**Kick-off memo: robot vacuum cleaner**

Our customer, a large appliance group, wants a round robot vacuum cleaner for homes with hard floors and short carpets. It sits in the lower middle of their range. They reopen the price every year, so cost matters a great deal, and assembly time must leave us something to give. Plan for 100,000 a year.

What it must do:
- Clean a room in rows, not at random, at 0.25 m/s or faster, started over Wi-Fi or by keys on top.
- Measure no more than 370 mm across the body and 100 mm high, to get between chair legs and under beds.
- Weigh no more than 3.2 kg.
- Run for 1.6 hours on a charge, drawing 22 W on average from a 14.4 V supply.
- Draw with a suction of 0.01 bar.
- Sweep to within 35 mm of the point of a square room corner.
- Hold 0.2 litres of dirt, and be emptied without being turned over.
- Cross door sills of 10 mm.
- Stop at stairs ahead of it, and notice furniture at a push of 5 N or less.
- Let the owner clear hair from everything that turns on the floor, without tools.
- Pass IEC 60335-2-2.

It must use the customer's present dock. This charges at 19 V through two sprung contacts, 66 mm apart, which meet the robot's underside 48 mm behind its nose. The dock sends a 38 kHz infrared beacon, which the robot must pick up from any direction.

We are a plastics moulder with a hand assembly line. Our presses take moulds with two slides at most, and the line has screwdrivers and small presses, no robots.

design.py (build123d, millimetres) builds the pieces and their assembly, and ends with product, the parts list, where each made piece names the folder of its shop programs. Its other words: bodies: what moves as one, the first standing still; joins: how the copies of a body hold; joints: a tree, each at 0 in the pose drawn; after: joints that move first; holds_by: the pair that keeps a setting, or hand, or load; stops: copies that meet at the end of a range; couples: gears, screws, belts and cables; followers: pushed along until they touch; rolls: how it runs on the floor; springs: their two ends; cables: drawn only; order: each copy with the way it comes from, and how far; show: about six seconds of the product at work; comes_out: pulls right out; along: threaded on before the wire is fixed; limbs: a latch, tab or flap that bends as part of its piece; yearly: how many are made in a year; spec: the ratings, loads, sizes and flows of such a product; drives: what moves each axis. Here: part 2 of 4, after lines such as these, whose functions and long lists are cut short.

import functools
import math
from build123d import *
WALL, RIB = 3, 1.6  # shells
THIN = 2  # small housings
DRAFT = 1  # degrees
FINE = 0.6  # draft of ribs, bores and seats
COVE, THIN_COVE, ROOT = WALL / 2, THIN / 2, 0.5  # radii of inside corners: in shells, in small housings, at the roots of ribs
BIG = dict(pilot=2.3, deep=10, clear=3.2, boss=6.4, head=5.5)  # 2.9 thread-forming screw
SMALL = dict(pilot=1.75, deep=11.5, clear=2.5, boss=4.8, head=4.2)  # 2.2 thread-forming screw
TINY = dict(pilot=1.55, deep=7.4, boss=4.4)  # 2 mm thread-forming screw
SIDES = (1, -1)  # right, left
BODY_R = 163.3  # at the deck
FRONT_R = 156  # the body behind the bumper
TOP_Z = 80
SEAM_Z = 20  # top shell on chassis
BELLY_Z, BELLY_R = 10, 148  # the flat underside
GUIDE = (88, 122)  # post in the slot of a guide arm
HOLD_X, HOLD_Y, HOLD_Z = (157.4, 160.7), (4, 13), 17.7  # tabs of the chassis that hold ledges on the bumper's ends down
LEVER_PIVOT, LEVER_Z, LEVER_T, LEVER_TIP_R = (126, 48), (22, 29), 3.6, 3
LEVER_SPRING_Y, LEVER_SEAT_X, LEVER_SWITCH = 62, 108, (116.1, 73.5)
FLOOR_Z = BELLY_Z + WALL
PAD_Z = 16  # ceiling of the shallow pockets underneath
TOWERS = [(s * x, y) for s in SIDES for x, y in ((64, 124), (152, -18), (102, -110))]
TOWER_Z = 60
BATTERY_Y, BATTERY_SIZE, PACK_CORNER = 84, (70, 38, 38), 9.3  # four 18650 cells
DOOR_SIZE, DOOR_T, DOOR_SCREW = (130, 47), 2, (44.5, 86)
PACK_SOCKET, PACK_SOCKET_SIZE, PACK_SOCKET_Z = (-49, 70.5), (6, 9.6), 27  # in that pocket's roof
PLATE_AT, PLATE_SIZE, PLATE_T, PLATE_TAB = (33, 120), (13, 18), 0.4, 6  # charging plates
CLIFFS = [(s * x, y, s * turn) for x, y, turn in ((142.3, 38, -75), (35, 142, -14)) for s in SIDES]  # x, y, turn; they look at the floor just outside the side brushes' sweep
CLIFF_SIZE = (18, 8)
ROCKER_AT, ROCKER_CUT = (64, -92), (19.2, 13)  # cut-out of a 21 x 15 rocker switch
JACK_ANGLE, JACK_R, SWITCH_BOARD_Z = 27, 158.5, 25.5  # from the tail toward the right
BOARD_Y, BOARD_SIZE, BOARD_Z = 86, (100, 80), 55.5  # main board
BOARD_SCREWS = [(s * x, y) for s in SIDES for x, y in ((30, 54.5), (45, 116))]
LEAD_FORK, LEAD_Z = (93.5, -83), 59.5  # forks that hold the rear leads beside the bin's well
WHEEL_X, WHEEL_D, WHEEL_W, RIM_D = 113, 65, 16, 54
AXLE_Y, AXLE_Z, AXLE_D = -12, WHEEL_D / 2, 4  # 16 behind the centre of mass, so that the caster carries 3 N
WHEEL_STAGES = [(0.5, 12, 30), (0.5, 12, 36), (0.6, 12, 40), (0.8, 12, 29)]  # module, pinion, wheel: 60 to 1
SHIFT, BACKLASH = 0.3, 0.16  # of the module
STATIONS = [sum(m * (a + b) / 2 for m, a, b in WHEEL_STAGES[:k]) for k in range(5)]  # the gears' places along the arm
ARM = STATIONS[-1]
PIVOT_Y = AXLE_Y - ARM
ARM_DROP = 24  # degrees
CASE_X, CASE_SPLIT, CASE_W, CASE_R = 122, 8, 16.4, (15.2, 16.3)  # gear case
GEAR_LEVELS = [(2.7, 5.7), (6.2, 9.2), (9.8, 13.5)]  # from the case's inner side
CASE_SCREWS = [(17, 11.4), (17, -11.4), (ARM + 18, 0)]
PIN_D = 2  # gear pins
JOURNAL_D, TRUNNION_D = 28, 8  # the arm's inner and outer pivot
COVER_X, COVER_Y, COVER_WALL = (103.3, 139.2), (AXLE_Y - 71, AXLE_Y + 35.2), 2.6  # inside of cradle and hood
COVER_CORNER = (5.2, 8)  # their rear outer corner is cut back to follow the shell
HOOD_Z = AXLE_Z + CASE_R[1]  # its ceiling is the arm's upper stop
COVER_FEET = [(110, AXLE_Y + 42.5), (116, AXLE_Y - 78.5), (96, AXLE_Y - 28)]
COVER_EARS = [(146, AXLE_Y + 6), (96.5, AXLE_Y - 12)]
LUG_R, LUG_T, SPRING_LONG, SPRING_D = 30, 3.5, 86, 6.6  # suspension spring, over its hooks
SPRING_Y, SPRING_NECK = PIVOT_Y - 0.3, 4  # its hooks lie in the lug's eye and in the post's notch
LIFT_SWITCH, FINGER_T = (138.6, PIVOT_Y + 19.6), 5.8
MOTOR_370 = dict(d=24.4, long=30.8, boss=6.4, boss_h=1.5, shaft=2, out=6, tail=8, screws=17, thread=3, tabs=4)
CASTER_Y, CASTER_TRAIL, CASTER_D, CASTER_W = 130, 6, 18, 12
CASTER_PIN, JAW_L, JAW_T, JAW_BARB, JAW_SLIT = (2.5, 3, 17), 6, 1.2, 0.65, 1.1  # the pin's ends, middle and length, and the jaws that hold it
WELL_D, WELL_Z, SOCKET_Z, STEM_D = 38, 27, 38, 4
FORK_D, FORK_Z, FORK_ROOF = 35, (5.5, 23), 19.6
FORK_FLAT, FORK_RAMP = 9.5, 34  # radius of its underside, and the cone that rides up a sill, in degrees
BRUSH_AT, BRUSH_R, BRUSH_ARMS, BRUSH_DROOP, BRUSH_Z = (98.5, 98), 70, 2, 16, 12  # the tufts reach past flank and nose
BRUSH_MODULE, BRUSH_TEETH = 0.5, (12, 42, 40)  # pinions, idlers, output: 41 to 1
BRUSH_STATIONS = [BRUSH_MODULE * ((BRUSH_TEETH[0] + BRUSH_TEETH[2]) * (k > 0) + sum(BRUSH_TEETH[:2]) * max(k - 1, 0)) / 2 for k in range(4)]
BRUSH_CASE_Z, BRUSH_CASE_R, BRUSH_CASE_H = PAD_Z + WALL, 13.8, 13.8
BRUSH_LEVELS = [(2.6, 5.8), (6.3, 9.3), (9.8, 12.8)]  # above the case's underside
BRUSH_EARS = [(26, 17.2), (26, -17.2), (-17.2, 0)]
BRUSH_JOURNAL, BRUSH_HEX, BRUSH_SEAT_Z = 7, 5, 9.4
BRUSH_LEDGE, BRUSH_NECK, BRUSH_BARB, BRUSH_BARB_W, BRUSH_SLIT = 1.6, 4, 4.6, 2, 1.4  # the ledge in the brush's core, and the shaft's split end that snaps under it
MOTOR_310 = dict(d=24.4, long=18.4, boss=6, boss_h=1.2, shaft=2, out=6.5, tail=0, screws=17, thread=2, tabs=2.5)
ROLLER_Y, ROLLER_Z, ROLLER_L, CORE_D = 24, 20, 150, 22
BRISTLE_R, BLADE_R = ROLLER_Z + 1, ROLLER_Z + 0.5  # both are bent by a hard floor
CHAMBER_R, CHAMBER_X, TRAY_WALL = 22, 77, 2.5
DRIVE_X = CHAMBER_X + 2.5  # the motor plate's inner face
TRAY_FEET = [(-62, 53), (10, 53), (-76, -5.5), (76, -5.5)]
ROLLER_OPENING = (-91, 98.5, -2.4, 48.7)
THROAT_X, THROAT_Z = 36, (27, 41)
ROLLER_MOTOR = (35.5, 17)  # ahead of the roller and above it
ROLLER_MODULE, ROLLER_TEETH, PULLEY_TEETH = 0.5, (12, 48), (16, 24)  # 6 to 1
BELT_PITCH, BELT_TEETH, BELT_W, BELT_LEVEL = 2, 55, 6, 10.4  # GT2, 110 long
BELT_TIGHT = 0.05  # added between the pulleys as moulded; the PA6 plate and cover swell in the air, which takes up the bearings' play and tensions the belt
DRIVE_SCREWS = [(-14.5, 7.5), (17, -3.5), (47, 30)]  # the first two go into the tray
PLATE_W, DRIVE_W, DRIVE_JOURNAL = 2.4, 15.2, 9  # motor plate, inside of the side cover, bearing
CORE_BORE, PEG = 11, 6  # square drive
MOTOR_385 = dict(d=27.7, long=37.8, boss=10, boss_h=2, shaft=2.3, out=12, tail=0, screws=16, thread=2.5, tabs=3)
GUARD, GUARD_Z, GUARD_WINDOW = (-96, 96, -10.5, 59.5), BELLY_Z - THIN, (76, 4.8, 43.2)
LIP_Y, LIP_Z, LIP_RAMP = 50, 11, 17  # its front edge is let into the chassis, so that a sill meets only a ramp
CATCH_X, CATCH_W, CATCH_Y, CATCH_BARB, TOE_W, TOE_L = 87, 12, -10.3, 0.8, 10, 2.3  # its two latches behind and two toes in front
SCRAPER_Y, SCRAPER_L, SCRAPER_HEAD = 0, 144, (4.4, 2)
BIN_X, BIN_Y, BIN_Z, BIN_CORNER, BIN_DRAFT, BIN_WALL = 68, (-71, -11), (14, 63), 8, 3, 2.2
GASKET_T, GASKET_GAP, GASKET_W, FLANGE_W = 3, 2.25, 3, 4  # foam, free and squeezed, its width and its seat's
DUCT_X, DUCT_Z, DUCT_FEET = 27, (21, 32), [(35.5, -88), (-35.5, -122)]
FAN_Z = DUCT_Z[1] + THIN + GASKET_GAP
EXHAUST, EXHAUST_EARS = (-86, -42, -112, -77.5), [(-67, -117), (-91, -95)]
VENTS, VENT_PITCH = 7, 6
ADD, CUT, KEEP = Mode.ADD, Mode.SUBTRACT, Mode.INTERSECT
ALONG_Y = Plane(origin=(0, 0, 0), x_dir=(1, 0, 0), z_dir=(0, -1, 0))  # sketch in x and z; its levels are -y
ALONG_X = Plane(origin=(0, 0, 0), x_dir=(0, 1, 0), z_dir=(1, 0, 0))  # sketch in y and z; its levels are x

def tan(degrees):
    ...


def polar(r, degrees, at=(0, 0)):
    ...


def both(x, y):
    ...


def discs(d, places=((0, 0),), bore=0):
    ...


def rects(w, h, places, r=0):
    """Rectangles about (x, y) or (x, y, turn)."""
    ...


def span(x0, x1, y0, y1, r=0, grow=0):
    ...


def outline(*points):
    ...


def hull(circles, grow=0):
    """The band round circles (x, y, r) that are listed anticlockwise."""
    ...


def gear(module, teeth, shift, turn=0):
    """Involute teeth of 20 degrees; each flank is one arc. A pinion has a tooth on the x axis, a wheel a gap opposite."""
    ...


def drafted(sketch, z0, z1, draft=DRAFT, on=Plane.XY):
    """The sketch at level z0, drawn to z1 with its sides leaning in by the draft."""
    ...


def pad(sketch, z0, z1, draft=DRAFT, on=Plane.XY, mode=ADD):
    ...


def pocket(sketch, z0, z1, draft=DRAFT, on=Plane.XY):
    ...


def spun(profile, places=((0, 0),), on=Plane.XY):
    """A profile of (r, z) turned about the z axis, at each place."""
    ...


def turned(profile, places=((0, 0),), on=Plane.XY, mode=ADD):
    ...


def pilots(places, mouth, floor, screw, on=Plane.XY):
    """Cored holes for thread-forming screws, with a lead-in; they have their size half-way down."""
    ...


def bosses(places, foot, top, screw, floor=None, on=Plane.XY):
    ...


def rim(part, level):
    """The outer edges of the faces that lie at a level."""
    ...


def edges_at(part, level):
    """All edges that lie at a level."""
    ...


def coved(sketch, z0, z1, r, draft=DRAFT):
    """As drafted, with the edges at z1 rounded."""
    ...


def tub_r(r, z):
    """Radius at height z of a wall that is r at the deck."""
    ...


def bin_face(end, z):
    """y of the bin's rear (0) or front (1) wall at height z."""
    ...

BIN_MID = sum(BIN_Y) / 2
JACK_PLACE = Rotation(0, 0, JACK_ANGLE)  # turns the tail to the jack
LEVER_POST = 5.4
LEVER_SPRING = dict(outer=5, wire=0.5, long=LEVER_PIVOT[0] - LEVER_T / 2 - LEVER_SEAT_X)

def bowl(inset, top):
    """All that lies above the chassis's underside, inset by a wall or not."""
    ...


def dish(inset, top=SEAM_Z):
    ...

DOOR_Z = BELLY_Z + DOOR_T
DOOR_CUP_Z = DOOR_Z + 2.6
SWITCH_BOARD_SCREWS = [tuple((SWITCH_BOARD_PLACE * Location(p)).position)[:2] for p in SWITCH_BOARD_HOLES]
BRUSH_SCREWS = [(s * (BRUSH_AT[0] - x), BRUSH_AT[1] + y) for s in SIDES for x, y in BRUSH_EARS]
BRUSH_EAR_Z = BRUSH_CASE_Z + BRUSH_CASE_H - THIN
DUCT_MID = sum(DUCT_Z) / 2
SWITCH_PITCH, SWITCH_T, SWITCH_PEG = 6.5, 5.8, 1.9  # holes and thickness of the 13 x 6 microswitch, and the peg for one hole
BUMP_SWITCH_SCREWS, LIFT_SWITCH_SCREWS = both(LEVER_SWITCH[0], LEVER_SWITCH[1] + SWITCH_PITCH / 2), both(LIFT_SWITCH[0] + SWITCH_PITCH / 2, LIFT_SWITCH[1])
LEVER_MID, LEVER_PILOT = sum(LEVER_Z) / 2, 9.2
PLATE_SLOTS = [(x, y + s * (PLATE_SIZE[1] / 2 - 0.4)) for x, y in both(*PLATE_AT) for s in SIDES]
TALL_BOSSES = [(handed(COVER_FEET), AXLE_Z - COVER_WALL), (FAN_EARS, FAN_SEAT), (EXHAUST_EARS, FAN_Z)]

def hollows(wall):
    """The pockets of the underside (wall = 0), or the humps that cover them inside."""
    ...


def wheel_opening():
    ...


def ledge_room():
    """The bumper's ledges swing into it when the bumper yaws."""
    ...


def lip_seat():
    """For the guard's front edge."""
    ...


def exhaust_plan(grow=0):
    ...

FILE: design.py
@functools.cache
def make_chassis():
    foot = BELLY_Z + 1
    with BuildPart() as upstands:
        add(hollows(WALL))
        with BuildSketch() as ribs:
            add(rects(190, RIB, [(0, DUCT_FEET[1][1])]))
            add(rects(RIB, 76, [(x, -115.5) for x in (-DUCT_FEET[0][0] / 2, 9, DUCT_FEET[0][0])]))
            add(rects(92, RIB, [(3, DUCT_FEET[0][1])]))
            add(rects(RIB, 58, both(81, -45)))
            add(rects(33, RIB, both(61.5, BOARD_SCREWS[1][1])))
            add(rects(RIB, 46, both(122, -115) + both(74, -137)))
            add(rects(44, RIB, both(125, -92)))
        pad(ribs.sketch, FLOOR_Z + 5.4, foot, -FINE)
        pad(discs(8.6, [(0, CASTER_Y)]), SOCKET_Z, WELL_Z + 1, -FINE)
        pad(discs(BIG["boss"], both(*DOOR_SCREW)), DOOR_CUP_Z + 10.5, DOOR_CUP_Z + 1, -FINE)
        pad(rects(4.4, 3, [(-DOOR_SCREW[0], DOOR_SCREW[1] - 3)]), DOOR_CUP_Z + 10.5, DOOR_CUP_Z + 1, -FINE)
        pad(discs(BIG["boss"], both(*GUIDE)), PAD_Z + 12, PAD_Z + 1, -FINE)
        bosses(BOARD_SCREWS, BOARD_Z - 12, BOARD_Z, BIG, BOARD_Z - 11)
        bosses(TRAY_FEET, foot, ROLLER_Z, BIG, FLOOR_Z - 0.6)
        for places, top in TALL_BOSSES:
            bosses(places, foot, top, BIG)
        bosses(BRUSH_SCREWS, foot, BRUSH_EAR_Z, SMALL, PAD_Z)
        bosses(DUCT_FEET, foot, DUCT_MID - THIN, BIG, FLOOR_Z + 3)
        bosses(SWITCH_BOARD_SCREWS, foot, SWITCH_BOARD_Z, BIG, FLOOR_Z + 4)
        with BuildPart():  # lower half of the exhaust box
            pad(exhaust_plan(), FAN_Z, foot, -FINE)
            pocket(exhaust_plan(-1.6), FAN_Z, foot, FINE)
        with BuildSketch() as webs:  # they tie what stands close beside the box to it
            add(rects(RIB + 0.4, 3, [(EXHAUST_EARS[0][0], EXHAUST[2] - 1)]))
            add(rects(3, RIB + 0.4, [(EXHAUST[0] - 1, y) for y in (EXHAUST_EARS[1][1], LEAD_FORK[1])]))
        pad(webs.sketch, FAN_Z - 0.5, foot, -FINE)
        pad(rects(RIB + 0.4, 5, both(BOARD_SCREWS[0][0], BOARD_SCREWS[0][1] + 6)), BOARD_Z - 10.5, foot, -FINE)  # and the board's rear posts to the bay
        # pivots of the bumper levers, seats of their springs, a peg and a boss for each switch
        pad(discs(7.6, both(*LEVER_PIVOT)), LEVER_Z[0] - 0.15, foot, -FINE)
        bosses(both(*LEVER_PIVOT), LEVER_Z[0] - 1, LEVER_Z[1] + 0.15, dict(SMALL, boss=LEVER_POST - 0.15), LEVER_Z[1] - LEVER_PILOT)
        with BuildPart():
            pad(rects(6.4, 8.2, both(LEVER_SEAT_X + 1.2, LEVER_SPRING_Y)), LEVER_Z[1], foot, -FINE)
            pocket(rects(6, 5.4, both(LEVER_SEAT_X + 2.96, LEVER_SPRING_Y)), LEVER_Z[1], foot, FINE)
            pad(rects(5, 1.6, both(LEVER_SEAT_X + 1.5, LEVER_SPRING_Y)), LEVER_MID - LEVER_SPRING["outer"] / 2 - 0.1, foot, -FINE)
        pegs = both(LEVER_SWITCH[0], LEVER_SWITCH[1] - SWITCH_PITCH / 2)
        pad(discs(3.8, pegs), LEVER_MID - SWITCH_T / 2, foot, -FINE)
        pad(discs(SWITCH_PEG, pegs), LEVER_MID - SWITCH_T / 2, LEVER_MID + 2, 0)
        bosses(BUMP_SWITCH_SCREWS, foot, LEVER_MID - SWITCH_T / 2, TINY)
        with BuildPart():
            pad(rects(11, 1.8, both(*LEAD_FORK)), LEAD_Z + 4.5, foot, -FINE)
            pocket(rects(5.8, 4, both(*LEAD_FORK)), LEAD_Z - 2.2, LEAD_Z + 5, -3)
        pad(rects(1.6, 44, [(x, BIN_MID) for x in (-45, -15, 15, 45)]), foot, BIN_Z[0], 0)  # rails under the bin
        with BuildPart():  # the lip inside the top shell's rear wall
            lip = tub_r(BODY_R, SEAM_Z) - WALL - 0.25
            turned([(lip - 1.9, foot), (lip, foot), (lip, SEAM_Z), (lip - 0.2, SEAM_Z + 2.9), (lip - 1.6, SEAM_Z + 2.9)])
            pad(span(-132, 132, -170, -60), foot, SEAM_Z + 3, mode=KEEP)
        add(dish(WALL / 2, TOP_Z), mode=KEEP)
    with BuildPart() as chassis:
        add(dish(0))
        add(dish(WALL, SEAM_Z + 1), mode=CUT)
        add(upstands.part)
        add([s.moved(JACK_PLACE) for s in drafted(span(-5.8, 5.8, -BODY_R - 0.3, -BODY_R + 1.8), SEAM_Z - 0.5, SWITCH_BOARD_Z + 1)])  # shuts the notch under the jack
        rear, front = HOLD_Y
        for s in SIDES:  # tabs over the bumper's ledges, with a lead-in
            pad(outline((rear, SEAM_Z), (rear, HOLD_Z), (front - 2, HOLD_Z), (front, HOLD_Z + 1), (front, SEAM_Z)), s * (FRONT_R - 2), s * HOLD_X[1], 0, ALONG_X)
        add(ledge_room(), mode=CUT)
        add(hollows(0), mode=CUT)
        pilots(both(*DOOR_SCREW), DOOR_CUP_Z, DOOR_CUP_Z + 8.5, BIG)
        pilots(both(*GUIDE), PAD_Z, PAD_Z + 10, BIG)
        for places, top in TALL_BOSSES:  # cored from below
            pocket(discs(3.6, places), BELLY_Z, top - BIG["deep"] - THIN)
        pocket(discs(4.2, both(*LEVER_PIVOT)), BELLY_Z, LEVER_Z[1] - LEVER_PILOT - THIN)
        pocket(discs(BIG["clear"], TOWERS), TOWER_Z - WALL, TOWER_Z, 0)
        pocket(discs(STEM_D + 0.1, [(0, CASTER_Y)]), SOCKET_Z, WELL_Z, -FINE)
        with BuildSketch() as roofs:
            add(discs(11, both(*BRUSH_AT)))
            add(rects(CLIFF_SIZE[0] + 0.2, CLIFF_SIZE[1] + 0.2, CLIFFS))
            add(rects(*ROCKER_CUT, [ROCKER_AT]))
        pocket(roofs.sketch, PAD_Z, PAD_Z + WALL, 0)
        pocket(rects(PACK_SOCKET_SIZE[0] + 0.2, PACK_SOCKET_SIZE[1] + 0.2, [PACK_SOCKET]), PACK_SOCKET_Z, PACK_SOCKET_Z + WALL, 0)
        pocket(wheel_opening(), BELLY_Z - 1, FLOOR_Z + 6, -FINE)
        with BuildSketch() as floor:
            add(span(*ROLLER_OPENING, 1))
            add(rects(PLATE_TAB + 0.4, 1.2, PLATE_SLOTS))
            add(rects(CATCH_W + 0.6, -CATCH_Y, both(CATCH_X, CATCH_Y / 2)))
            add(rects(TOE_W + 0.6, 5.2, both(CATCH_X, GUARD[3] - 2.4)))
        pocket(floor.sketch, BELLY_Z, FLOOR_Z, 0)
        pocket(lip_seat(), BELLY_Z, LIP_Z, 0)
        pocket(rects(3, 22, [(sum(EXHAUST[:2]) / 2 + (k - VENTS // 2) * VENT_PITCH, sum(EXHAUST[2:]) / 2) for k in range(VENTS)], 1.2), BELLY_Z, FLOOR_Z + 1)
    return chassis.part


@functools.cache
def make_battery_door():
    with BuildPart() as door:
        pad(rects(*DOOR_SIZE, [(0, BATTERY_Y)], 4), BELLY_Z, DOOR_Z)
        pad(discs(9.6, both(*DOOR_SCREW)), DOOR_Z, DOOR_CUP_Z)
        pocket(discs(6.4, both(*DOOR_SCREW)), BELLY_Z, DOOR_CUP_Z - DOOR_T)
        pocket(discs(BIG["clear"], both(*DOOR_SCREW)), BELLY_Z, DOOR_CUP_Z, 0)
        pocket(rects(1.2, 12, [(x, BATTERY_Y) for x in range(-6, 7, 3)], 0.5), BELLY_Z, BELLY_Z + 0.4, 0)  # grip
    return door.part


PLATE_BEND, PLATE_FOLD, PLATE_FACE = 0.5, 3.6, PLATE_SIZE[1] - 4  # inside radius; the tab's length over the floor; the face between the tabs


def staple(high, gap):
    """The charging plate: its tabs are a closed loop of a height, less a gap."""
    half = PLATE_SIZE[1] / 2
    with BuildPart() as plate:
        with BuildSketch() as side:
            add(span(-half + PLATE_T, half - PLATE_T, 0, high, PLATE_BEND, PLATE_T))
            add(span(-half + PLATE_T, half - PLATE_T, 0, high, PLATE_BEND), mode=CUT)
            add(gap, mode=CUT)
        pad(side.sketch, -PLATE_TAB / 2, PLATE_TAB / 2, 0, ALONG_X)
        pad(rects(PLATE_SIZE[0], PLATE_FACE, [(0, 0)], 1), -PLATE_T, 0, 0)
    return plate.part


@functools.cache
def make_charging_plate():
    """z = 0 lies against the chassis; the tabs go up through its floor and are folded inward."""
    return staple(WALL, rects(PLATE_SIZE[1] - 2 * PLATE_FOLD, 2, [(0, WALL)]))


# ---------------------------------------------------------------- caster


def fork_dome(inset):
    r, low, top, flat = FORK_D / 2 - inset, FORK_Z[0] + inset, FORK_Z[1], FORK_FLAT - inset * 0.3
    return spun([(0, low), (flat, low), (r - 0.2, low + (r - 0.2 - flat) * tan(FORK_RAMP)), (r, top), (0, top)])


def fork_slot(grow):
    slot = drafted(rects(CASTER_W + 0.6 + 2 * grow, CASTER_D + 1.2 + 2 * grow, [(0, -CASTER_TRAIL)], 1.2 + grow), FORK_ROOF + grow, FORK_Z[0] - 1, -FINE)[0]
    return slot.fillet(THIN_COVE + grow / 2, rim(slot, FORK_ROOF + grow))


def fork_seat(s, reach=FORK_D):
    """In a cheek, a seat for the pin and two slits that free a jaw; outside it, a window. Roller and pin are prised out from below to clear hair."""
    r, cheek = CASTER_PIN[0] / 2 + 0.03, CASTER_W / 2 + 2.5
    on = Plane(origin=(0, -CASTER_TRAIL, CASTER_D / 2), x_dir=(0, 1, 0), z_dir=(1, 0, 0))
    with BuildSketch() as seat:
        Circle(r)
        add(outline((-r, 0), (-r, -2), (-r - 0.5, -4), (r + 0.5, -4), (r - JAW_BARB, -1.3), (r - JAW_BARB, 0)))
        add(span(r - 0.8, r, 0, JAW_L))
        add(span(r + JAW_T, r + JAW_T + JAW_SLIT, -4, JAW_L))
    return [*drafted(seat.sketch, s * (CASTER_W / 2 - 0.5), s * cheek, 0, on), *drafted(span(-r - 0.5, r + JAW_T + JAW_SLIT, -4, JAW_L), s * cheek, s * reach, 0, on)]


@functools.cache
def make_caster_fork():
    with BuildPart() as fork:
        add(fork_dome(0))
        add(fork_dome(1.8), mode=CUT)
        with BuildPart():
            add(fork_slot(2))
            add(fork_dome(0.9), mode=KEEP)
        pad(discs(8.4), WELL_Z, FORK_ROOF + 1, -FINE)
        add(fork_slot(0), mode=CUT)
        pocket(discs(6.6), FORK_ROOF, FORK_ROOF - 2, -FINE)  # seat of the stem's head
        pocket(discs(STEM_D + 0.22), WELL_Z, FORK_ROOF, 0)
        for s in SIDES:
            add(fork_seat(s), mode=CUT)
    return fork.part


@functools.cache
def make_caster_roller():
    r, half, bore = CASTER_D / 2, CASTER_W / 2, CASTER_PIN[1] / 2 + 0.09
    with BuildPart() as roller:
        with BuildSketch(Plane.XZ):
            with BuildLine():
                ThreePointArc((r - 1.2, -half), (r, 0), (r - 1.2, half))
                Polyline((r - 1.2, half), (bore + 0.07, half), (bore, 0), (bore + 0.07, -half), (r - 1.2, -half))
            make_face()
        revolve(axis=Axis.Z)
        for s in SIDES:
            pocket(discs(12.6, bore=6.4), s * half, s * 1)
    return roller.part


def caster_pin_profile():
    end, middle, tip = [size / 2 for size in CASTER_PIN]
    half = [(middle, CASTER_W / 2 + 0.1), (end, CASTER_W / 2 + 0.3), (end, tip - 0.25), (end - 0.25, tip), (0, tip)]
    return [(r, -z) for r, z in half[::-1]] + half


@functools.cache
def make_caster_pin():
    """Its shoulders keep it between the fork's cheeks."""
    with BuildPart() as pin:
        turned(caster_pin_profile())
    return pin.part


CLIP_Z, CLIP_GROOVE = SOCKET_Z + 0.2, (3.2, 0.65)  # for a DIN 6799 3.2 clip
STEM_PROFILE = [(0, FORK_ROOF - 1.2), (3, FORK_ROOF - 1.2), (3.2, FORK_ROOF - 0.9), (3.2, FORK_ROOF), (STEM_D / 2 + 0.15, FORK_ROOF), (STEM_D / 2 + 0.15, WELL_Z - 0.6),
                (STEM_D / 2 - 0.02, WELL_Z - 0.2), (STEM_D / 2 - 0.02, CLIP_Z + 1.9), (STEM_D / 2 - 0.4, CLIP_Z + 2.3), (0, CLIP_Z + 2.3)]


@functools.cache
def make_caster_stem():
    with BuildPart() as stem:
        turned(STEM_PROFILE)
        pocket(discs(STEM_D + 1, bore=CLIP_GROOVE[0]), CLIP_Z, CLIP_Z + CLIP_GROOVE[1], 0)
    return stem.part


# ---------------------------------------------------------------- wheel modules
# The gear case and what it carries: x runs from the pivot to the axle, z outward from the case's inner side.

SLEEVE_END, SLEEVE_STEP = COVER_X[0] - COVER_WALL - 1 - CASE_X, COVER_X[0] + 0.3 - CASE_X
BUSH_END = -9.5
LID_IN, CASE_SEAT = CASE_W - THIN, CASE_SPLIT + 4
GEAR_BORE = PIN_D + 0.14
GEAR_PINS, GEAR_PIN_L = [(x, 0) for x in STATIONS[1:4]], 15
PIN_SLOT = 0.4  # by which a slot in the lid is longer than wide
GEAR_PIN_Z = (CASE_W - GEAR_PIN_L) / 2  # blind holes at both ends keep the pins in


def case_plan(grow=0):
    return hull([(0, 0, CASE_R[0]), (ARM, 0, CASE_R[1])], grow)


def case_outline():
    with BuildSketch() as plan:
        add(case_plan())
        add(hull([(ARM, 0, 9), (*CASE_SCREWS[2], 4)]))
    return plan.sketch


@functools.cache
def make_right_gear_case():
    motor = MOTOR_370
    with BuildPart() as case:
        pad(case_outline(), CASE_SPLIT, 0)
        pocket(case_plan(-THIN), CASE_SPLIT, THIN)
        pocket(hull([(ARM, 0, 7), (*CASE_SCREWS[2], 2)]), CASE_SPLIT, THIN)
        bore = motor["d"] / 2 + 0.15
        turned([(bore, 0), (JOURNAL_D / 2 + 0.9, 0), (JOURNAL_D / 2 + 0.7, SLEEVE_STEP), (JOURNAL_D / 2, SLEEVE_STEP), (JOURNAL_D / 2 - 0.04, SLEEVE_END), (bore + 0.23, SLEEVE_END)])
        pad(discs(12.4, [(ARM, 0)]), 0, BUSH_END, FINE)
        seat = [(4.3, 0), (4.05, 0.4), (3.95, 1.1), (3.95, 4)]  # of a 4 x 8 x 4 bush, from its mouth
        turned([(0, BUSH_END), *[(r, BUSH_END + z) for r, z in seat], (3.05, BUSH_END + 4), (3, THIN - 4), *[(r, THIN - z) for r, z in seat[::-1]], (0, THIN)], [(ARM, 0)], mode=CUT)
        for at, top in zip(GEAR_PINS, (GEAR_LEVELS[0][0], GEAR_LEVELS[1][0], GEAR_LEVELS[0][0])):
            pad(discs(4.8, [at]), THIN, top - 0.2, FINE)
        pocket(discs(PIN_D - 0.06, GEAR_PINS), GEAR_PIN_Z, CASE_SPLIT, 0)
        bosses(CASE_SCREWS, THIN, CASE_SPLIT, SMALL, THIN - 0.5)
        pocket(discs(motor["boss"] + 0.1), 0, THIN, 0)
        pocket(discs(motor["thread"] + 0.2, [(0, s * motor["screws"] / 2) for s in SIDES]), 0, THIN, 0)
        pad(outline((3, CASE_R[0] - 1.2), (3, LUG_R + 3.2), (-3, LUG_R + 3.2), (-8.5, CASE_R[0] - 3.5)), CASE_SPLIT, CASE_SPLIT - LUG_T, FINE)  # lug of the spring
        pocket(discs(2.4, [(0, LUG_R)]), CASE_SPLIT, 0, FINE)
    return case.part


def gear_room(plan, grow=0):
    """The raised part of the lid narrows to the trunnion; over the motor's screws the lid is flat."""
    with BuildSketch() as room:
        add(plan)
        add(hull([(0, 0, 7), (ARM, 0, 40)], grow), mode=KEEP)
    return room.sketch


@functools.cache
def make_right_gear_lid():
    with BuildPart() as lid:
        pad(case_outline(), CASE_SPLIT, CASE_SPLIT + THIN)
        add(coved(gear_room(case_outline()), CASE_SPLIT, CASE_W, THIN_COVE))
        pad(span(-2, 3, 5, 26.8, 0.6), CASE_SPLIT, CASE_SPLIT + FINGER_T, FINE)  # finger for the lift switch
        pocket(gear_room(case_plan(-THIN), -THIN), CASE_SPLIT, LID_IN)
        pad(discs(7.4, CASE_SCREWS[:2]), LID_IN, GEAR_LEVELS[2][0], FINE)
        pad(discs(SMALL["boss"] + 0.2, CASE_SCREWS[:2]), LID_IN, CASE_SPLIT, FINE)
        for at, low in zip(GEAR_PINS, (GEAR_LEVELS[1][1], GEAR_LEVELS[2][1], GEAR_LEVELS[2][1])):
            pad(discs(4.8, [at]), LID_IN, low + 0.3, FINE)
        with BuildSketch() as seats:  # the first pin locates the lid; the others lie in slots along the arm
            add(discs(PIN_D + 0.04, GEAR_PINS[:1]))
            with Locations(*GEAR_PINS[1:]):
                SlotCenterToCenter(PIN_SLOT, PIN_D + 0.04)
        pocket(seats.sketch, GEAR_PIN_Z + GEAR_PIN_L + 0.1, CASE_SPLIT, -FINE)
        pocket(discs(SMALL["head"] + 0.7, CASE_SCREWS), CASE_W, CASE_SEAT, FINE)
        pocket(discs(SMALL["clear"], CASE_SCREWS), CASE_SPLIT, CASE_SEAT, -FINE)
        collar = COVER_X[1] - 0.3 - CASE_X
        turned([(0, CASE_W), (TRUNNION_D / 2 + 1.5, CASE_W), (TRUNNION_D / 2 + 1.5, collar), (TRUNNION_D / 2, collar), (TRUNNION_D / 2, collar + 2.5), (TRUNNION_D / 2 - 0.4, collar + 2.9), (0, collar + 2.9)])
        pocket(discs(TRUNNION_D - 3.6), LID_IN, collar + 1, FINE)
    return lid.part


def mirrored(part, plane):
    with BuildPart() as other:
        add(mirror(part, plane, mode=Mode.PRIVATE))
    return other.part


@functools.cache
def make_left_gear_case():
    return mirrored(make_right_gear_case(), Plane.XZ)


@functools.cache
def make_left_gear_lid():
    return mirrored(make_right_gear_lid(), Plane.XZ)


def pinion(module, teeth, shaft, long, turn=0):
    with BuildPart() as wheel:
        pad(gear(module, teeth, SHIFT, turn), 0, long, 0)
        turned([(0, 0), (shaft / 2 + 0.3, 0), (shaft / 2 - 0.05, 0.4), (shaft / 2 - 0.05, long), (0, long)], mode=CUT)
    return wheel.part


PINION_L = 3.6


@functools.cache
def make_motor_pinion():
    """For the wheel motors and the side brush motors."""
    return pinion(*WHEEL_STAGES[0][:2], MOTOR_370["shaft"], PINION_L)


def cluster(wheel, thick, small, long):
    """A wheel (module, teeth) from z = 0 down, and a pinion from z = 0 up."""
    with BuildPart() as both_gears:
        pad(gear(*wheel, -SHIFT), 0, -thick, 0)
        pad(gear(*small, SHIFT), 0, long, 0)
        pocket(discs(GEAR_BORE), -thick, long, 0)
    return both_gears.part


def wheel_cluster(k, thick, long):
    return cluster(WHEEL_STAGES[k][::2], thick, WHEEL_STAGES[k + 1][:2], long)


@functools.cache
def make_first_gear():
    return wheel_cluster(0, GEAR_LEVELS[0][1] - GEAR_LEVELS[0][0], GEAR_LEVELS[1][1] - GEAR_LEVELS[0][1])


@functools.cache
def make_second_gear():
    return wheel_cluster(1, GEAR_LEVELS[1][1] - GEAR_LEVELS[1][0], GEAR_LEVELS[2][1] - GEAR_LEVELS[1][1])


@functools.cache
def make_third_gear():
    return wheel_cluster(2, GEAR_LEVELS[2][1] - GEAR_LEVELS[2][0], GEAR_LEVELS[2][0] - GEAR_LEVELS[0][0])


AXLE_GEAR = (THIN + 0.2, 8.7)
AXLE_SEATS = (4.6, 3.7)  # knurled, for the gear and the hub
HUB_W = (WHEEL_X - WHEEL_W / 2 - CASE_X, WHEEL_X + WHEEL_W / 2 - CASE_X)


def axle_profile(stock=0):
    gear_r, hub_r, r = AXLE_SEATS[0] / 2, AXLE_SEATS[1] / 2, AXLE_D / 2 - 0.02 + stock
    low, top = AXLE_GEAR
    return [(0, HUB_W[0]), (hub_r - 0.4, HUB_W[0]), (hub_r, HUB_W[0] + 0.6), (hub_r, BUSH_END - 0.4), (r, BUSH_END - 0.1), (r, low), (gear_r, low + 0.6), (gear_r, top), (3.4, top), (3.4, top + 1.1), (3.1, top + 1.4), (0, top + 1.4)]


@functools.cache
def make_axle():
    with BuildPart() as axle:
        turned(axle_profile())
    return axle.part


@functools.cache
def make_axle_gear():
    low, top = AXLE_GEAR
    with BuildPart() as wheel:
        pad(gear(*WHEEL_STAGES[3][::2], -SHIFT), GEAR_LEVELS[0][0], top, 0)
        pocket(discs(16.4, bore=9), top, GEAR_LEVELS[0][0] + 2.4)
        pad(discs(7.4), low, GEAR_LEVELS[0][0], 0)
        pocket(discs(AXLE_SEATS[0] - 0.1), low, top, 0)
    return wheel.part


RIM_KEYS, TREADS = 6, 22  # in each of two rows
TYRE_W = (HUB_W[0] + 1.2, HUB_W[1])
TYRE_MID = sum(TYRE_W) / 2


def rim_keys(half, grow):
    turns = [360 * (k + 1 / 4 + half / 2) / RIM_KEYS for k in range(RIM_KEYS)]
    return rects(2.4 + 2 * grow, 3 + 2 * grow, [(*polar(RIM_D / 2, a), a) for a in turns])


@functools.cache
def make_wheel_hub():
    (low, top), r = HUB_W, RIM_D / 2
    web = low + THIN
    with BuildPart() as hub:
        turned([(0, low), (r - 0.1, low), (r, TYRE_MID), (r - 0.1, top), (r - 1.9, top), (r - 2.05, web), (8.4, web), (8.25, top - 1), (6.9, top - 1), (6.75, web),
                (4.3, web), (4.2, BUSH_END - 0.3), (0, BUSH_END - 0.3)])  # the middle skirt keeps hair from the bushes
        fillet(edges_at(hub, web), THIN_COVE)
        pad(rects(r - 9, 1.4, [(*polar(r / 2 + 3, 60 * k + 30), 60 * k + 30) for k in range(6)]), web, top - 5, FINE)
        for half, z in enumerate(TYRE_W):  # two staggered rows of keys drive the tyre, and their inner ends hold it on both ways
            pad(rim_keys(half, 0), TYRE_MID, z, FINE)
        pocket(discs(AXLE_SEATS[1] - 0.1), low, BUSH_END, 0)
    return hub.part


@functools.cache
def make_tyre():
    with BuildPart() as tyre:
        pad(discs(WHEEL_D), *TYRE_W, 0)
        pocket(discs(RIM_D - 0.5), *TYRE_W, 0)
        for half, z in enumerate(TYRE_W):  # two staggered rows of blocks, and of blind keyways
            turns = [360 * (k + half / 2) / TREADS for k in range(TREADS)]
            pocket(rects(3.6, 3.6, [(*polar(WHEEL_D / 2, a), a) for a in turns]), z, TYRE_MID, 0)
            pocket(rim_keys(half, 0.05), z, TYRE_MID, 0)
    return tyre.part


def cover_plan(grow=0):
    r = 2.8
    (inner, outer), (rear, front) = [(low + r, high - r) for low, high in (COVER_X, COVER_Y)]
    return hull([(inner, rear, r), (outer - COVER_CORNER[0], rear, r), (outer, rear + COVER_CORNER[1], r), (outer, front, r), (inner, front, r)], grow)


def cover_lugs():
    """Feet and ears, each tied to the nearest wall."""
    with BuildSketch() as lugs:
        for x, y in COVER_FEET + COVER_EARS:
            root = min(max(x, COVER_X[0]), COVER_X[1]), min(max(y, COVER_Y[0]), COVER_Y[1])
            add(hull([(x, y, 4 if (x, y) in COVER_FEET else 3.2), (*root, 4.5)]))
        add(cover_plan(COVER_WALL / 2), mode=CUT)
    return lugs.sketch


def pivot_bores(more=0):
    at = [(PIVOT_Y, AXLE_Z)]
    return [*drafted(discs(JOURNAL_D + 0.3, at), COVER_X[0] - COVER_WALL - 0.1 - more, COVER_X[0] + 0.5 + more, 0, ALONG_X),
            *drafted(discs(TRUNNION_D + 0.3, at), COVER_X[1] - 0.5 - more, COVER_X[1] + COVER_WALL + 0.1 + more, 0, ALONG_X)]


@functools.cache
def make_right_cradle():
    with BuildPart() as cradle:
        pad(cover_plan(COVER_WALL), AXLE_Z, FLOOR_Z, FINE)
        pocket(cover_plan(), AXLE_Z, FLOOR_Z, -FINE)
        pad(cover_lugs(), AXLE_Z, AXLE_Z - COVER_WALL, 0)
        pad(discs(SMALL["boss"] + 0.2, COVER_EARS), AXLE_Z - COVER_WALL, AXLE_Z - 10, FINE)
        pilots(COVER_EARS, AXLE_Z, AXLE_Z - 8.4, SMALL)
        pocket(discs(BIG["clear"], COVER_FEET), AXLE_Z, AXLE_Z - COVER_WALL, 0)
        add(pivot_bores(), mode=CUT)
        add(bowl(WALL + 0.3, TOP_Z), mode=KEEP)  # it follows the chassis's slope
    return cradle.part


LUG_X = CASE_X + CASE_SPLIT - LUG_T / 2
HOOD_TOP = HOOD_Z + COVER_WALL
LUG_STOP = PIVOT_Y + 3 / math.cos(math.radians(ARM_DROP)) + (HOOD_TOP - AXLE_Z) * tan(ARM_DROP)
POST_Y = PIVOT_Y + SPRING_LONG - SPRING_NECK


def hood_body(wall):
    with BuildPart() as body:
        pad(discs(WHEEL_D + 3.4 + 2 * wall, [(AXLE_Y, AXLE_Z)]), COVER_X[0] - 5, CASE_X + 5, 0, ALONG_X)
        pad(span(COVER_X[0] + 0.1, CASE_X + 0.1, COVER_Y[0], COVER_Y[1] + 10, 0, wall), AXLE_Z, TOP_Z, FINE, mode=KEEP)
        fillet(body.edges().filter_by(GeomType.LINE, reverse=True), COVER_WALL / 2 + wall)
        add(coved(cover_plan(wall), AXLE_Z, HOOD_Z + wall, COVER_WALL / 2 + wall, FINE))
    return body.part


@functools.cache
def make_right_hood():
    with BuildPart() as hood:
        add(hood_body(COVER_WALL))
        add(hood_body(0), mode=CUT)
        pad(cover_lugs(), AXLE_Z, AXLE_Z + COVER_WALL, 0)
        pocket(discs(BIG["clear"], COVER_FEET), AXLE_Z, AXLE_Z + COVER_WALL, 0)
        pocket(discs(SMALL["clear"], COVER_EARS), AXLE_Z, AXLE_Z + COVER_WALL, 0)
        add(pivot_bores(), mode=CUT)
        pocket(span(LUG_X - LUG_T / 2 - 0.6, CASE_X + CASE_SPLIT + FINGER_T + 0.7, PIVOT_Y - 8.5, LUG_STOP), HOOD_Z, HOOD_TOP, 0)  # its front end is the arm's lower stop
        pad(span(LUG_X - 1.5, LUG_X + 1.5, POST_Y, POST_Y + 9), AXLE_Z + LUG_R + 3, HOOD_Z + 1, -FINE)  # post for the spring's hook
        pocket(rects(5, 1.6, [(LUG_X, POST_Y + 3.4)]), AXLE_Z + LUG_R - 0.5, AXLE_Z + LUG_R + 3, -FINE)
        pad(discs(SWITCH_PEG, [(LIFT_SWITCH[0] - SWITCH_PITCH / 2, LIFT_SWITCH[1])]), HOOD_TOP, HOOD_TOP + 5, 0)
        bosses(LIFT_SWITCH_SCREWS[:1], AXLE_Z, HOOD_TOP, TINY)
    return hood.part


@functools.cache
def make_left_cradle():
    return mirrored(make_right_cradle(), Plane.YZ)


@functools.cache
def make_left_hood():
    return mirrored(make_right_hood(), Plane.YZ)

# ---------------------------------------------------------------- side brushes
# The gearbox: x runs from the brush to the motor, z = 0 is the case's underside.

BRUSH_PINS, BRUSH_PIN_L = [(x, 0) for x in BRUSH_STATIONS[1:3]], 14
BRUSH_PIN_Z = (BRUSH_CASE_H + THIN - BRUSH_PIN_L) / 2
BRUSH_STUB, HUB_TOP, FELT_D, FELT_T = 3.4, 14, 14, 1
BRUSH_SPIGOT = HUB_TOP + FELT_T + 0.1 - BRUSH_CASE_Z


def brush_plan(grow=0):
    return hull([(0, 0, BRUSH_CASE_R), (BRUSH_STATIONS[3], 0, BRUSH_CASE_R)], grow)


def brush_flange():
    with BuildSketch() as plan:
        add(brush_plan())
        for x, y in BRUSH_EARS:
            add(hull([(x, y, 3), (x * bool(y), 0, 6)]))
        add(discs(SMALL["clear"], BRUSH_EARS), mode=CUT)
    return plan.sketch


@functools.cache
def make_brush_case():
    with BuildPart() as case:
        pad(brush_flange(), BRUSH_CASE_H, BRUSH_CASE_H - THIN, 0)
        pad(brush_plan(), BRUSH_CASE_H - THIN, 0)
        pocket(brush_plan(-1.8), BRUSH_CASE_H, THIN)
        pad(discs(10.6), BRUSH_LEVELS[0][0] - 0.2, BRUSH_SPIGOT, FINE)
        pocket(discs(BRUSH_JOURNAL + 0.08), BRUSH_SPIGOT, THIN + 1, -FINE)
        for at, top in zip(BRUSH_PINS, (BRUSH_LEVELS[0][0], BRUSH_LEVELS[1][0] - 0.2)):
            pad(discs(4.4, [at]), THIN, top - 0.2, FINE)
        pocket(discs(PIN_D - 0.06, BRUSH_PINS), BRUSH_PIN_Z, BRUSH_CASE_H, 0)
    return case.part


@functools.cache
def make_brush_lid():
    motor, x = MOTOR_310, BRUSH_STATIONS[3]
    with BuildPart() as lid:
        pad(brush_flange(), BRUSH_CASE_H, BRUSH_CASE_H + THIN, 0)
        for at, low in zip(BRUSH_PINS, (BRUSH_LEVELS[1][1], BRUSH_LEVELS[2][1])):
            pad(discs(4.4, [at]), BRUSH_CASE_H, low + 0.3, FINE)
        pocket(discs(PIN_D + 0.06, BRUSH_PINS), 0, BRUSH_PIN_Z + BRUSH_PIN_L + 0.1, 0)
        pad(discs(BRUSH_STUB + 3.2), BRUSH_CASE_H + THIN, BRUSH_CASE_H + 2 * THIN)  # a cap that takes the push when a brush is snapped on
        pocket(discs(BRUSH_STUB + 0.2), 0, BRUSH_CASE_H + THIN + 0.2, 0)
        with BuildSketch() as holes:
            add(discs(motor["boss"] + 0.1, [(x, 0)]))
            add(discs(motor["thread"] + 0.2, [(x, s * motor["screws"] / 2) for s in SIDES]))
        pocket(holes.sketch, 0, BRUSH_CASE_H + THIN, 0)
    return lid.part


@functools.cache
def make_brush_gear():
    return cluster((BRUSH_MODULE, BRUSH_TEETH[1]), BRUSH_LEVELS[1][1] - BRUSH_LEVELS[1][0], (BRUSH_MODULE, BRUSH_TEETH[0]), BRUSH_LEVELS[1][0] - BRUSH_LEVELS[0][0])


def hexagon(flats):
    with BuildSketch() as sketch:
        RegularPolygon(flats / 2, 6, major_radius=False)
    return sketch.sketch


@functools.cache
def make_brush_shaft():
    """Its end is split and snaps under the ledge in the brush's core."""
    (low, top), shoulder, end = BRUSH_LEVELS[0], HUB_TOP - BRUSH_CASE_Z, BRUSH_SEAT_Z - BRUSH_CASE_Z
    ledge, neck, barb = end - BRUSH_LEDGE, BRUSH_NECK / 2, BRUSH_BARB / 2
    tip = ledge - 1.5
    with BuildPart() as shaft:
        pad(gear(BRUSH_MODULE, BRUSH_TEETH[2], -SHIFT, 180), low, top, 0)
        pad(discs(BRUSH_JOURNAL), low, shoulder, FINE)
        pad(hexagon(BRUSH_HEX), shoulder, end, FINE)
        pad(discs(BRUSH_STUB + 0.15), top, BRUSH_CASE_H + THIN, FINE)
        turned([(0, end + 1), (neck, end + 1), (neck, tip + 0.3), (neck - 0.3, tip), (0, tip)])
        with BuildPart():  # barbs only at the middle of each prong; beside the slit it can't give way
            turned([(0, ledge + 0.3), (barb - 0.48, ledge + 0.3), (barb, ledge - 0.5), (barb - 0.48, ledge - 1.3), (0, ledge - 1.3)])
            pad(span(-BRUSH_HEX, BRUSH_HEX, -BRUSH_BARB_W / 2, BRUSH_BARB_W / 2), tip, end, 0, mode=KEEP)
        pocket(span(-BRUSH_SLIT / 2, BRUSH_SLIT / 2, -BRUSH_HEX, BRUSH_HEX), tip, shoulder + 1, FINE)
        pocket(discs(BRUSH_SLIT + 0.4), tip, top - 2, FINE)
    return shaft.part


def along_arm(k, r):
    """A plane across arm k of a side brush, r from its axis; z = 0 is the floor."""
    way = Vector(*polar(1, 360 * k / BRUSH_ARMS), -tan(BRUSH_DROOP))
    return Plane(origin=Vector(0, 0, BRUSH_Z) + way * r, x_dir=(-way.Y, way.X, 0), z_dir=way)


TUFT_D, TUFT_ROOT, ARM_END, BRISTLE_D = 2.4, 14, 24, 0.72
HUB_R, HUB_FOOT, HUB_FLANGE = 9, BRUSH_SEAT_Z - 3.4, (7.5, 8)  # the flange's radius and top


@functools.cache
def make_brush_hub():
    """The hard core of a side brush takes the shaft's hexagon and barbs; its flange and ribs key the rubber."""
    r, level = HUB_FLANGE
    with BuildPart() as hub:
        turned([(0, HUB_FOOT), (r - 3, HUB_FOOT), (r, level - 0.8), (r, level), (5, level), (4.9, HUB_TOP), (0, HUB_TOP)])
        pad(rects(2 * r - 1, 1.6, [(0, 0, 45), (0, 0, 135)]), level, HUB_TOP - 1.5)
        pocket(hexagon(BRUSH_HEX + 0.05), HUB_TOP, BRUSH_SEAT_Z, FINE)
        pocket(discs(BRUSH_NECK + 0.1), HUB_FOOT, BRUSH_SEAT_Z, 0)
        pocket(discs(BRUSH_BARB + 0.4), HUB_FOOT, BRUSH_SEAT_Z - BRUSH_LEDGE)
    return hub.part


@functools.cache
def make_side_brush():
    r, level = HUB_FLANGE
    with BuildPart() as brush:
        turned([(4.5, level), (r + 0.3, level), (HUB_R, BRUSH_Z - HUB_R * tan(BRUSH_DROOP)), (HUB_R - 0.3, HUB_TOP), (4.5, HUB_TOP)])
        for k in range(BRUSH_ARMS):
            pad(discs(4.8), 0, ARM_END - r, 1.2, along_arm(k, r))
            pocket(discs(TUFT_D), 0, 20, 0, along_arm(k, TUFT_ROOT))
        add(make_brush_hub(), mode=CUT)
    return brush.part


@functools.cache
def make_tuft(bend=BRUSH_DROOP):
    """A bundle of nylon bristles along z."""
    neck, landing = ARM_END - TUFT_ROOT + 2, (BRUSH_Z - BRISTLE_D / 2) / tan(BRUSH_DROOP)
    knee, lying = (landing - TUFT_ROOT) / math.cos(math.radians(BRUSH_DROOP)), BRUSH_R - landing
    with BuildPart() as tuft:
        pad(discs(TUFT_D), 0, neck, 0)
        for k in range(-2, 3):
            root, middle = Vector(k * 0.4, 0, neck - 1), Vector(k * 1.3, 0, knee)
            tip = middle + Vector(k * 1.5, *polar(lying, 90 - bend))
            with BuildLine() as path:
                FilletPolyline(root, middle, tip, radius=40) if bend else Line(root, tip)
            with BuildSketch(Plane(root, z_dir=(middle if bend else tip) - root)) as section:
                Circle(BRISTLE_D / 2)
            sweep(section.sketch, path.line)
    return tuft.part


@functools.cache
def make_felt_washer():
    with BuildPart() as washer:
        pad(discs(FELT_D, bore=BRUSH_JOURNAL), 0, FELT_T, 0)
    return washer.part


# ---------------------------------------------------------------- roller unit
# The drive: x runs forward from the roller's axis, y up, z outward from the motor plate's inner face.

PULLEY_R = [n * BELT_PITCH / (2 * math.pi) for n in PULLEY_TEETH]  # at the idler, at the roller
BELT_SPAN = 35
for _ in range(6):
    BELT_LEAN = math.asin((PULLEY_R[1] - PULLEY_R[0]) / BELT_SPAN)
    BELT_RUN = (BELT_PITCH * BELT_TEETH - PULLEY_R[1] * (math.pi + 2 * BELT_LEAN) - PULLEY_R[0] * (math.pi - 2 * BELT_LEAN)) / 2  # each straight, unstretched
    BELT_SPAN = BELT_RUN / math.cos(BELT_LEAN) + BELT_TIGHT
MOTOR_SPAN, GEAR_SPAN = math.hypot(*ROLLER_MOTOR), ROLLER_MODULE * sum(ROLLER_TEETH) / 2
BELT_ANGLE = math.degrees(math.atan2(*ROLLER_MOTOR[::-1]) + math.acos((MOTOR_SPAN ** 2 + BELT_SPAN ** 2 - GEAR_SPAN ** 2) / (2 * MOTOR_SPAN * BELT_SPAN)))
IDLER = polar(BELT_SPAN, BELT_ANGLE)
MESH_ANGLE = math.degrees(math.atan2(IDLER[1] - ROLLER_MOTOR[1], IDLER[0] - ROLLER_MOTOR[0]))
ROLLER_MOTOR_SCREWS = [polar(MOTOR_385["screws"] / 2, MESH_ANGLE + s * 90, ROLLER_MOTOR) for s in SIDES]
DRIVE = Plane(origin=(DRIVE_X, ROLLER_Y, ROLLER_Z), x_dir=(0, 1, 0), z_dir=(1, 0, 0))
IDLER_PIN_D, IDLER_PIN_Z, IDLER_Z = 3, (0.8, 16.8), (PLATE_W + 0.7, BELT_LEVEL - BELT_W / 2 - 0.4)
CAP_X, CAP_SIZE = (-CHAMBER_X - 11, -CHAMBER_X - 2.8), 11
BELT_LAND = 0.254  # GT2: the pitch line lies this far above the pulley


def bin_plane(end, z, off):
    """A plane parallel to the bin's rear (0) or front (1) wall, so far outside it, with its origin at height z."""
    normal = Vector(0, (2 * end - 1) * math.cos(math.radians(BIN_DRAFT)), -math.sin(math.radians(BIN_DRAFT)))
    return Plane(origin=Vector(0, bin_face(end, z), z) + normal * off, x_dir=(1, 0, 0), z_dir=normal)


THROAT_MOUTH, DUCT_MOUTH = bin_plane(1, sum(THROAT_Z) / 2, GASKET_GAP), bin_plane(0, DUCT_MID, GASKET_GAP)


def tunnel(wall):
    """The roller's chamber, with its wall or without."""
    r = CHAMBER_R + wall
    with BuildPart() as body:
        pad(discs(2 * r, [(ROLLER_Y, ROLLER_Z)]), -100, DRIVE_X, 0, ALONG_X)
        split(bisect_by=Plane.XY.offset(ROLLER_Z), keep=Keep.TOP)
        lean = (ROLLER_Z - BELLY_Z) * tan(DRAFT) * (-1 if wall else 1)
        pad(outline((ROLLER_Y - r, ROLLER_Z), (ROLLER_Y + r, ROLLER_Z), (ROLLER_Y + r + lean, BELLY_Z), (ROLLER_Y - r - lean, BELLY_Z)), -100, DRIVE_X, 0, ALONG_X)
        x = CHAMBER_X + wall
        ends = [(-x + 0.3, ROLLER_Z + 28), (-x, ROLLER_Z), (-x - lean * 0.6, BELLY_Z)]
        pad(outline(*ends, *([(100, BELLY_Z), (100, ROLLER_Z + 28)] if wall else [(-a, z) for a, z in ends[::-1]])), 10, -60, 0, ALONG_Y, KEEP)
        ends = body.edges().filter_by(lambda e: abs(e.tangent_at(0).Z) > 0.5 and e.position_at(0.5).X < DRIVE_X - 1)  # the drive's seat stays flat
        fillet(ends, TRAY_WALL / 2 + wall)
    return body.part


def cap_pocket():
    seat = drafted(span(*CAP_X, ROLLER_Y - CAP_SIZE / 2, ROLLER_Y + CAP_SIZE / 2, 0, 0.1), ROLLER_Z + CAP_SIZE / 2, BELLY_Z, -FINE)[0]
    return [seat.fillet(THIN_COVE, seat.edges().filter_by(lambda e: e.center().Z > BELLY_Z + 1 and e.center().X < CAP_X[1] - 1)),
            *drafted(span(CAP_X[1] - 1, -CHAMBER_X + 1, ROLLER_Y - 3, ROLLER_Y + 3), ROLLER_Z + 3, BELLY_Z, -FINE),
            *drafted(rects(1.4, 3, [(CAP_X[0], ROLLER_Y)]), ROLLER_Z + 1.5, BELLY_Z, -FINE)]  # a groove for the scar of the cap's gate


def throat():
    return drafted(span(-THROAT_X, THROAT_X, *THROAT_Z, 2), 16, -ROLLER_Y + 5, FINE, ALONG_Y)


@functools.cache
def make_roller_tray():
    low, top = THROAT_Z[0] - TRAY_WALL, THROAT_Z[1] + TRAY_WALL
    with BuildPart() as tray:
        add(tunnel(TRAY_WALL))
        box = span(CAP_X[0] - TRAY_WALL, -CHAMBER_X - 1, ROLLER_Y - CAP_SIZE / 2 - TRAY_WALL, ROLLER_Y + CAP_SIZE / 2 + TRAY_WALL)
        pad(box, ROLLER_Z, ROLLER_Z + CAP_SIZE / 2 + TRAY_WALL, FINE)
        pad(box, ROLLER_Z, BELLY_Z, FINE)
        fillet(tray.edges().filter_by(Axis.Y).sort_by_distance((-CHAMBER_X - TRAY_WALL, ROLLER_Y, ROLLER_Z + CAP_SIZE / 2 + TRAY_WALL))[0], THIN_COVE)
        with BuildPart():  # the throat, with a flange for its gasket
            pad(span(-THROAT_X - TRAY_WALL - 0.2, THROAT_X + TRAY_WALL + 0.2, -20, ROLLER_Y - 3), low, top, FINE)
            pad(span(-THROAT_X - FLANGE_W - 0.2, THROAT_X + FLANGE_W + 0.2, -20, THROAT_MOUTH.origin.Y + 2.4), THROAT_Z[0] - FLANGE_W, THROAT_Z[1] + FLANGE_W, FINE)
            split(bisect_by=THROAT_MOUTH, keep=Keep.TOP)
        pad(span(-THROAT_X - TRAY_WALL, THROAT_X + TRAY_WALL, ROLLER_Y - CHAMBER_R - TRAY_WALL - 0.1, ROLLER_Y - CHAMBER_R), low, ROLLER_Z, DRAFT)
        roots = [(THROAT_MOUTH.origin.Y + 2.4, low), (THROAT_MOUTH.origin.Y + 2.4, top), (ROLLER_Y - CHAMBER_R - TRAY_WALL, low)]  # of the throat, at its flange and at the chamber
        fillet([tray.edges().filter_by(Axis.X).sort_by_distance((0, y, z))[0] for y, z in roots], THIN_COVE)
        for x, y in TRAY_FEET:
            pad(hull([(x, y, 3.8), (x, ROLLER_Y + math.copysign(CHAMBER_R, y - ROLLER_Y), 4)]), ROLLER_Z, ROLLER_Z + WALL, 0)
        pocket(discs(BIG["clear"], TRAY_FEET), ROLLER_Z, ROLLER_Z + WALL, 0)
        bosses(DRIVE_SCREWS[:2], 0, DRIVE_W, SMALL, on=DRIVE)
        add(tunnel(0), mode=CUT)
        add(cap_pocket(), mode=CUT)
        add(throat(), mode=CUT)
        pocket(discs(DRIVE_JOURNAL + 1), 0, -4, 0, DRIVE)
        pocket(rects(SCRAPER_L + 0.6, SCRAPER_HEAD[0] + 1, [(0, SCRAPER_Y)]), BELLY_Z, BELLY_Z + SCRAPER_HEAD[1], 0)  # the rear wall stands on the scraper's head
    return tray.part


def drive_plan(grow=0):
    rear, low, top = DRIVE_SCREWS
    return hull([(0, 0, 11.8), (*low, 5), (*ROLLER_MOTOR, 14.5), (*top, 5), (*IDLER, 15.2), (*rear, 5)], grow)


@functools.cache
def make_motor_plate():
    motor = MOTOR_385
    with BuildPart() as plate:
        pad(drive_plan(), 0, PLATE_W, 0)
        pad(discs(DRIVE_JOURNAL + 4.6), PLATE_W, PLATE_W + 2.5)
        pad(discs(7, [IDLER]), PLATE_W, IDLER_Z[0] - 0.2)
        bosses(DRIVE_SCREWS[2:], PLATE_W, DRIVE_W, SMALL)
        pocket(discs(IDLER_PIN_D - 0.08, [IDLER]), IDLER_PIN_Z[0], IDLER_Z[0], 0)
        with BuildSketch() as holes:
            add(discs(motor["boss"] + 0.1, [ROLLER_MOTOR]))
            add(discs(motor["thread"] + 0.3, ROLLER_MOTOR_SCREWS))
            add(discs(SMALL["boss"] + 0.5, DRIVE_SCREWS[:2]))
        pocket(holes.sketch, 0, PLATE_W + 2.5, 0)
        pocket(discs(DRIVE_JOURNAL + 0.12), 0, PLATE_W + 2.5, -FINE)
    return plate.part


@functools.cache
def make_drive_cover():
    with BuildPart() as cover:
        pad(drive_plan(), PLATE_W, DRIVE_W + THIN)
        pocket(drive_plan(-1.8), PLATE_W, DRIVE_W)
        pad(discs(6), DRIVE_W, DRIVE_W - 5, FINE)  # the pulley's outer journal
        pocket(discs(2.8), DRIVE_W + THIN, DRIVE_W - 3.4, FINE)
        pad(discs(7, [IDLER]), DRIVE_W + THIN, DRIVE_W + THIN + 0.8, 20)
        pocket(discs(IDLER_PIN_D + 0.06, [IDLER]), DRIVE_W, IDLER_PIN_Z[1] + 0.1, 0)
        pocket(discs(SMALL["clear"], DRIVE_SCREWS), DRIVE_W, DRIVE_W + THIN, 0)
    return cover.part


def pulley(k):
    """GT2 pulley at the idler (0) or the roller (1), its grooves where the belt's teeth lie."""
    r, teeth = PULLEY_R[k], PULLEY_TEETH[k]
    first = 90 - math.degrees(BELT_LEAN) - math.degrees((BELT_PITCH / 2 - BELT_RUN * (1 - k)) / r) + BELT_ANGLE
    with BuildSketch() as wheel:
        Circle(r - BELT_LAND - 0.02)
        with PolarLocations(r - BELT_LAND - 0.02, teeth, first):
            Circle(0.76, mode=CUT)
    return wheel.sketch


@functools.cache
def make_roller_pinion():
    return pinion(ROLLER_MODULE, ROLLER_TEETH[0], MOTOR_385["shaft"], 5, MESH_ANGLE)


@functools.cache
def make_idler():
    with BuildPart() as idler:
        pad(gear(ROLLER_MODULE, ROLLER_TEETH[1], -SHIFT, MESH_ANGLE), *IDLER_Z, 0)
        pad(pulley(0), IDLER_Z[1], DRIVE_W - 0.3, 0)
        for end in (IDLER_Z[0], DRIVE_W):  # the bore is narrowest under the belt
            pocket(discs(IDLER_PIN_D + 0.1), BELT_LEVEL, end, -FINE)
    return idler.part


@functools.cache
def make_drive_pulley():
    flange, neck = BELT_LEVEL + BELT_W / 2 + 0.4, ROLLER_L / 2 + 0.4 - DRIVE_X
    with BuildPart() as wheel:
        pad(discs(18), flange, DRIVE_W - 0.3, 0)
        pad(pulley(1), flange, IDLER_Z[1], 0)
        pad(discs(12), IDLER_Z[1], PLATE_W + 2.7, 3)
        pad(discs(DRIVE_JOURNAL), PLATE_W + 2.7, neck, FINE)
        pad(rects(PEG, PEG, [(0, 0, 45)], 0.8), neck, neck - 5, 3)
        turned([(0, DRIVE_W), (3.15, DRIVE_W), (3.05, 7), (2.3, 6), (2.2, neck + 2), (1.2, neck + 1), (1.1, neck - 3.2), (0, neck - 3.2)], mode=CUT)
    return wheel.part


@functools.cache
def make_belt():
    """GT2; the roller's pulley lies at the origin, the idler on the x axis."""
    big, small, run = PULLEY_R[1], PULLEY_R[0], BELT_RUN
    lean, stretch = math.degrees(BELT_LEAN), BELT_SPAN * math.cos(BELT_LEAN) / BELT_RUN

    def on_belt(s, h):
        if s < run:
            return polar(s * stretch, -lean, polar(big + h, 90 - lean))
        if (s := s - run) < (wrap := small * (math.pi - 2 * BELT_LEAN)):
            return polar(small + h, 90 - lean - math.degrees(s / small), (BELT_SPAN, 0))
        if (s := s - wrap) < run:
            return polar(-s * stretch, lean, polar(small + h, lean - 90, (BELT_SPAN, 0)))
        return polar(big + h, lean - 90 - math.degrees((s - run) / big))

    tooth = [(-0.68, 0), (-0.4, 0.56), (0.4, 0.56), (0.68, 0)]
    with BuildPart() as belt:
        pad(hull([(0, 0, big), (BELT_SPAN, 0, small)], 0.38), -BELT_W / 2, BELT_W / 2, 0)
        pocket(outline(*[on_belt((k + 0.5) * BELT_PITCH + u, -BELT_LAND - deep) for k in range(BELT_TEETH) for u, deep in tooth]), -BELT_W, BELT_W, 0)
    return belt.part


END_T = 1.6  # flange of a roller end
CORE_L = ROLLER_L - 2 * END_T
SLOT = (7.3, 9.2, 4.2, 2)  # T-slot: floor, shoulder, width, neck


def tee(play, tip, web):
    floor, shoulder, wide = SLOT[0] + play, SLOT[1] - play, SLOT[2] / 2 - play
    half = [(floor, wide), (shoulder, wide), (shoulder, web / 2), (tip, web / 2)]
    return half + [(x, -y) for x, y in half[::-1]]


def core_section():
    with BuildSketch() as section:
        Circle(CORE_D / 2)
        RectangleRounded(CORE_BORE, CORE_BORE, 1, mode=CUT)
        with PolarLocations(0, 4):
            add(outline(*tee(0, CORE_D, SLOT[3])), mode=CUT)
    return section.sketch


@functools.cache
def make_roller_core():
    with BuildPart() as core:
        pad(core_section(), -CORE_L / 2, CORE_L / 2, 0)
    return core.part


BLADE = tee(0.05, BLADE_R, 1.6)


@functools.cache
def make_roller_blade():
    with BuildPart() as blade:
        pad(outline(*BLADE), -CORE_L / 2 + 0.1, CORE_L / 2 - 0.1, 0)
    return blade.part


@functools.cache
def make_bristle_strip():
    with BuildPart() as strip:
        pad(outline(*tee(0.05, CORE_D / 2, 1.9)), -CORE_L / 2 + 0.1, CORE_L / 2 - 0.1, 0)
        pad(discs(1.8, [(0, 5 * k) for k in range(-14, 15)]), CORE_D / 2, BRISTLE_R, -4, ALONG_X)
    return strip.part


@functools.cache
def make_roller_end():
    """z = 0 is its outer face; it takes the drive's peg at one end of the roller, a pin at the other."""
    with BuildPart() as end:
        pad(discs(CORE_D + 1.5), 0, END_T, 0)
        pad(rects(CORE_BORE - 0.1, CORE_BORE - 0.1, [(0, 0)], 1), END_T, END_T + 3, 0)
        pad(rects(CORE_BORE - 0.1, CORE_BORE - 0.1, [(0, 0)], 1), END_T + 3, 7.6, 4)
        pad(discs(6.6), 7.6, 12, FINE)
        pocket(rects(PEG + 0.3, PEG + 0.3, [(0, 0)], 0.5), 0, 5.6)
        pocket(discs(3), 0, 12, 0)
    return end.part


ROLLER_PIN = [(0, CAP_X[0] + ROLLER_L / 2 + 1.7), (1.1, CAP_X[0] + ROLLER_L / 2 + 1.7), (1.48, CAP_X[0] + ROLLER_L / 2 + 2.2), (1.48, 5.6), (1.55, 6), (1.55, 12), (2.5, 12), (2.5, 12.8), (2.2, 13.1), (0, 13.1)]


@functools.cache
def make_roller_pin():
    with BuildPart() as pin:
        turned(ROLLER_PIN)
    return pin.part
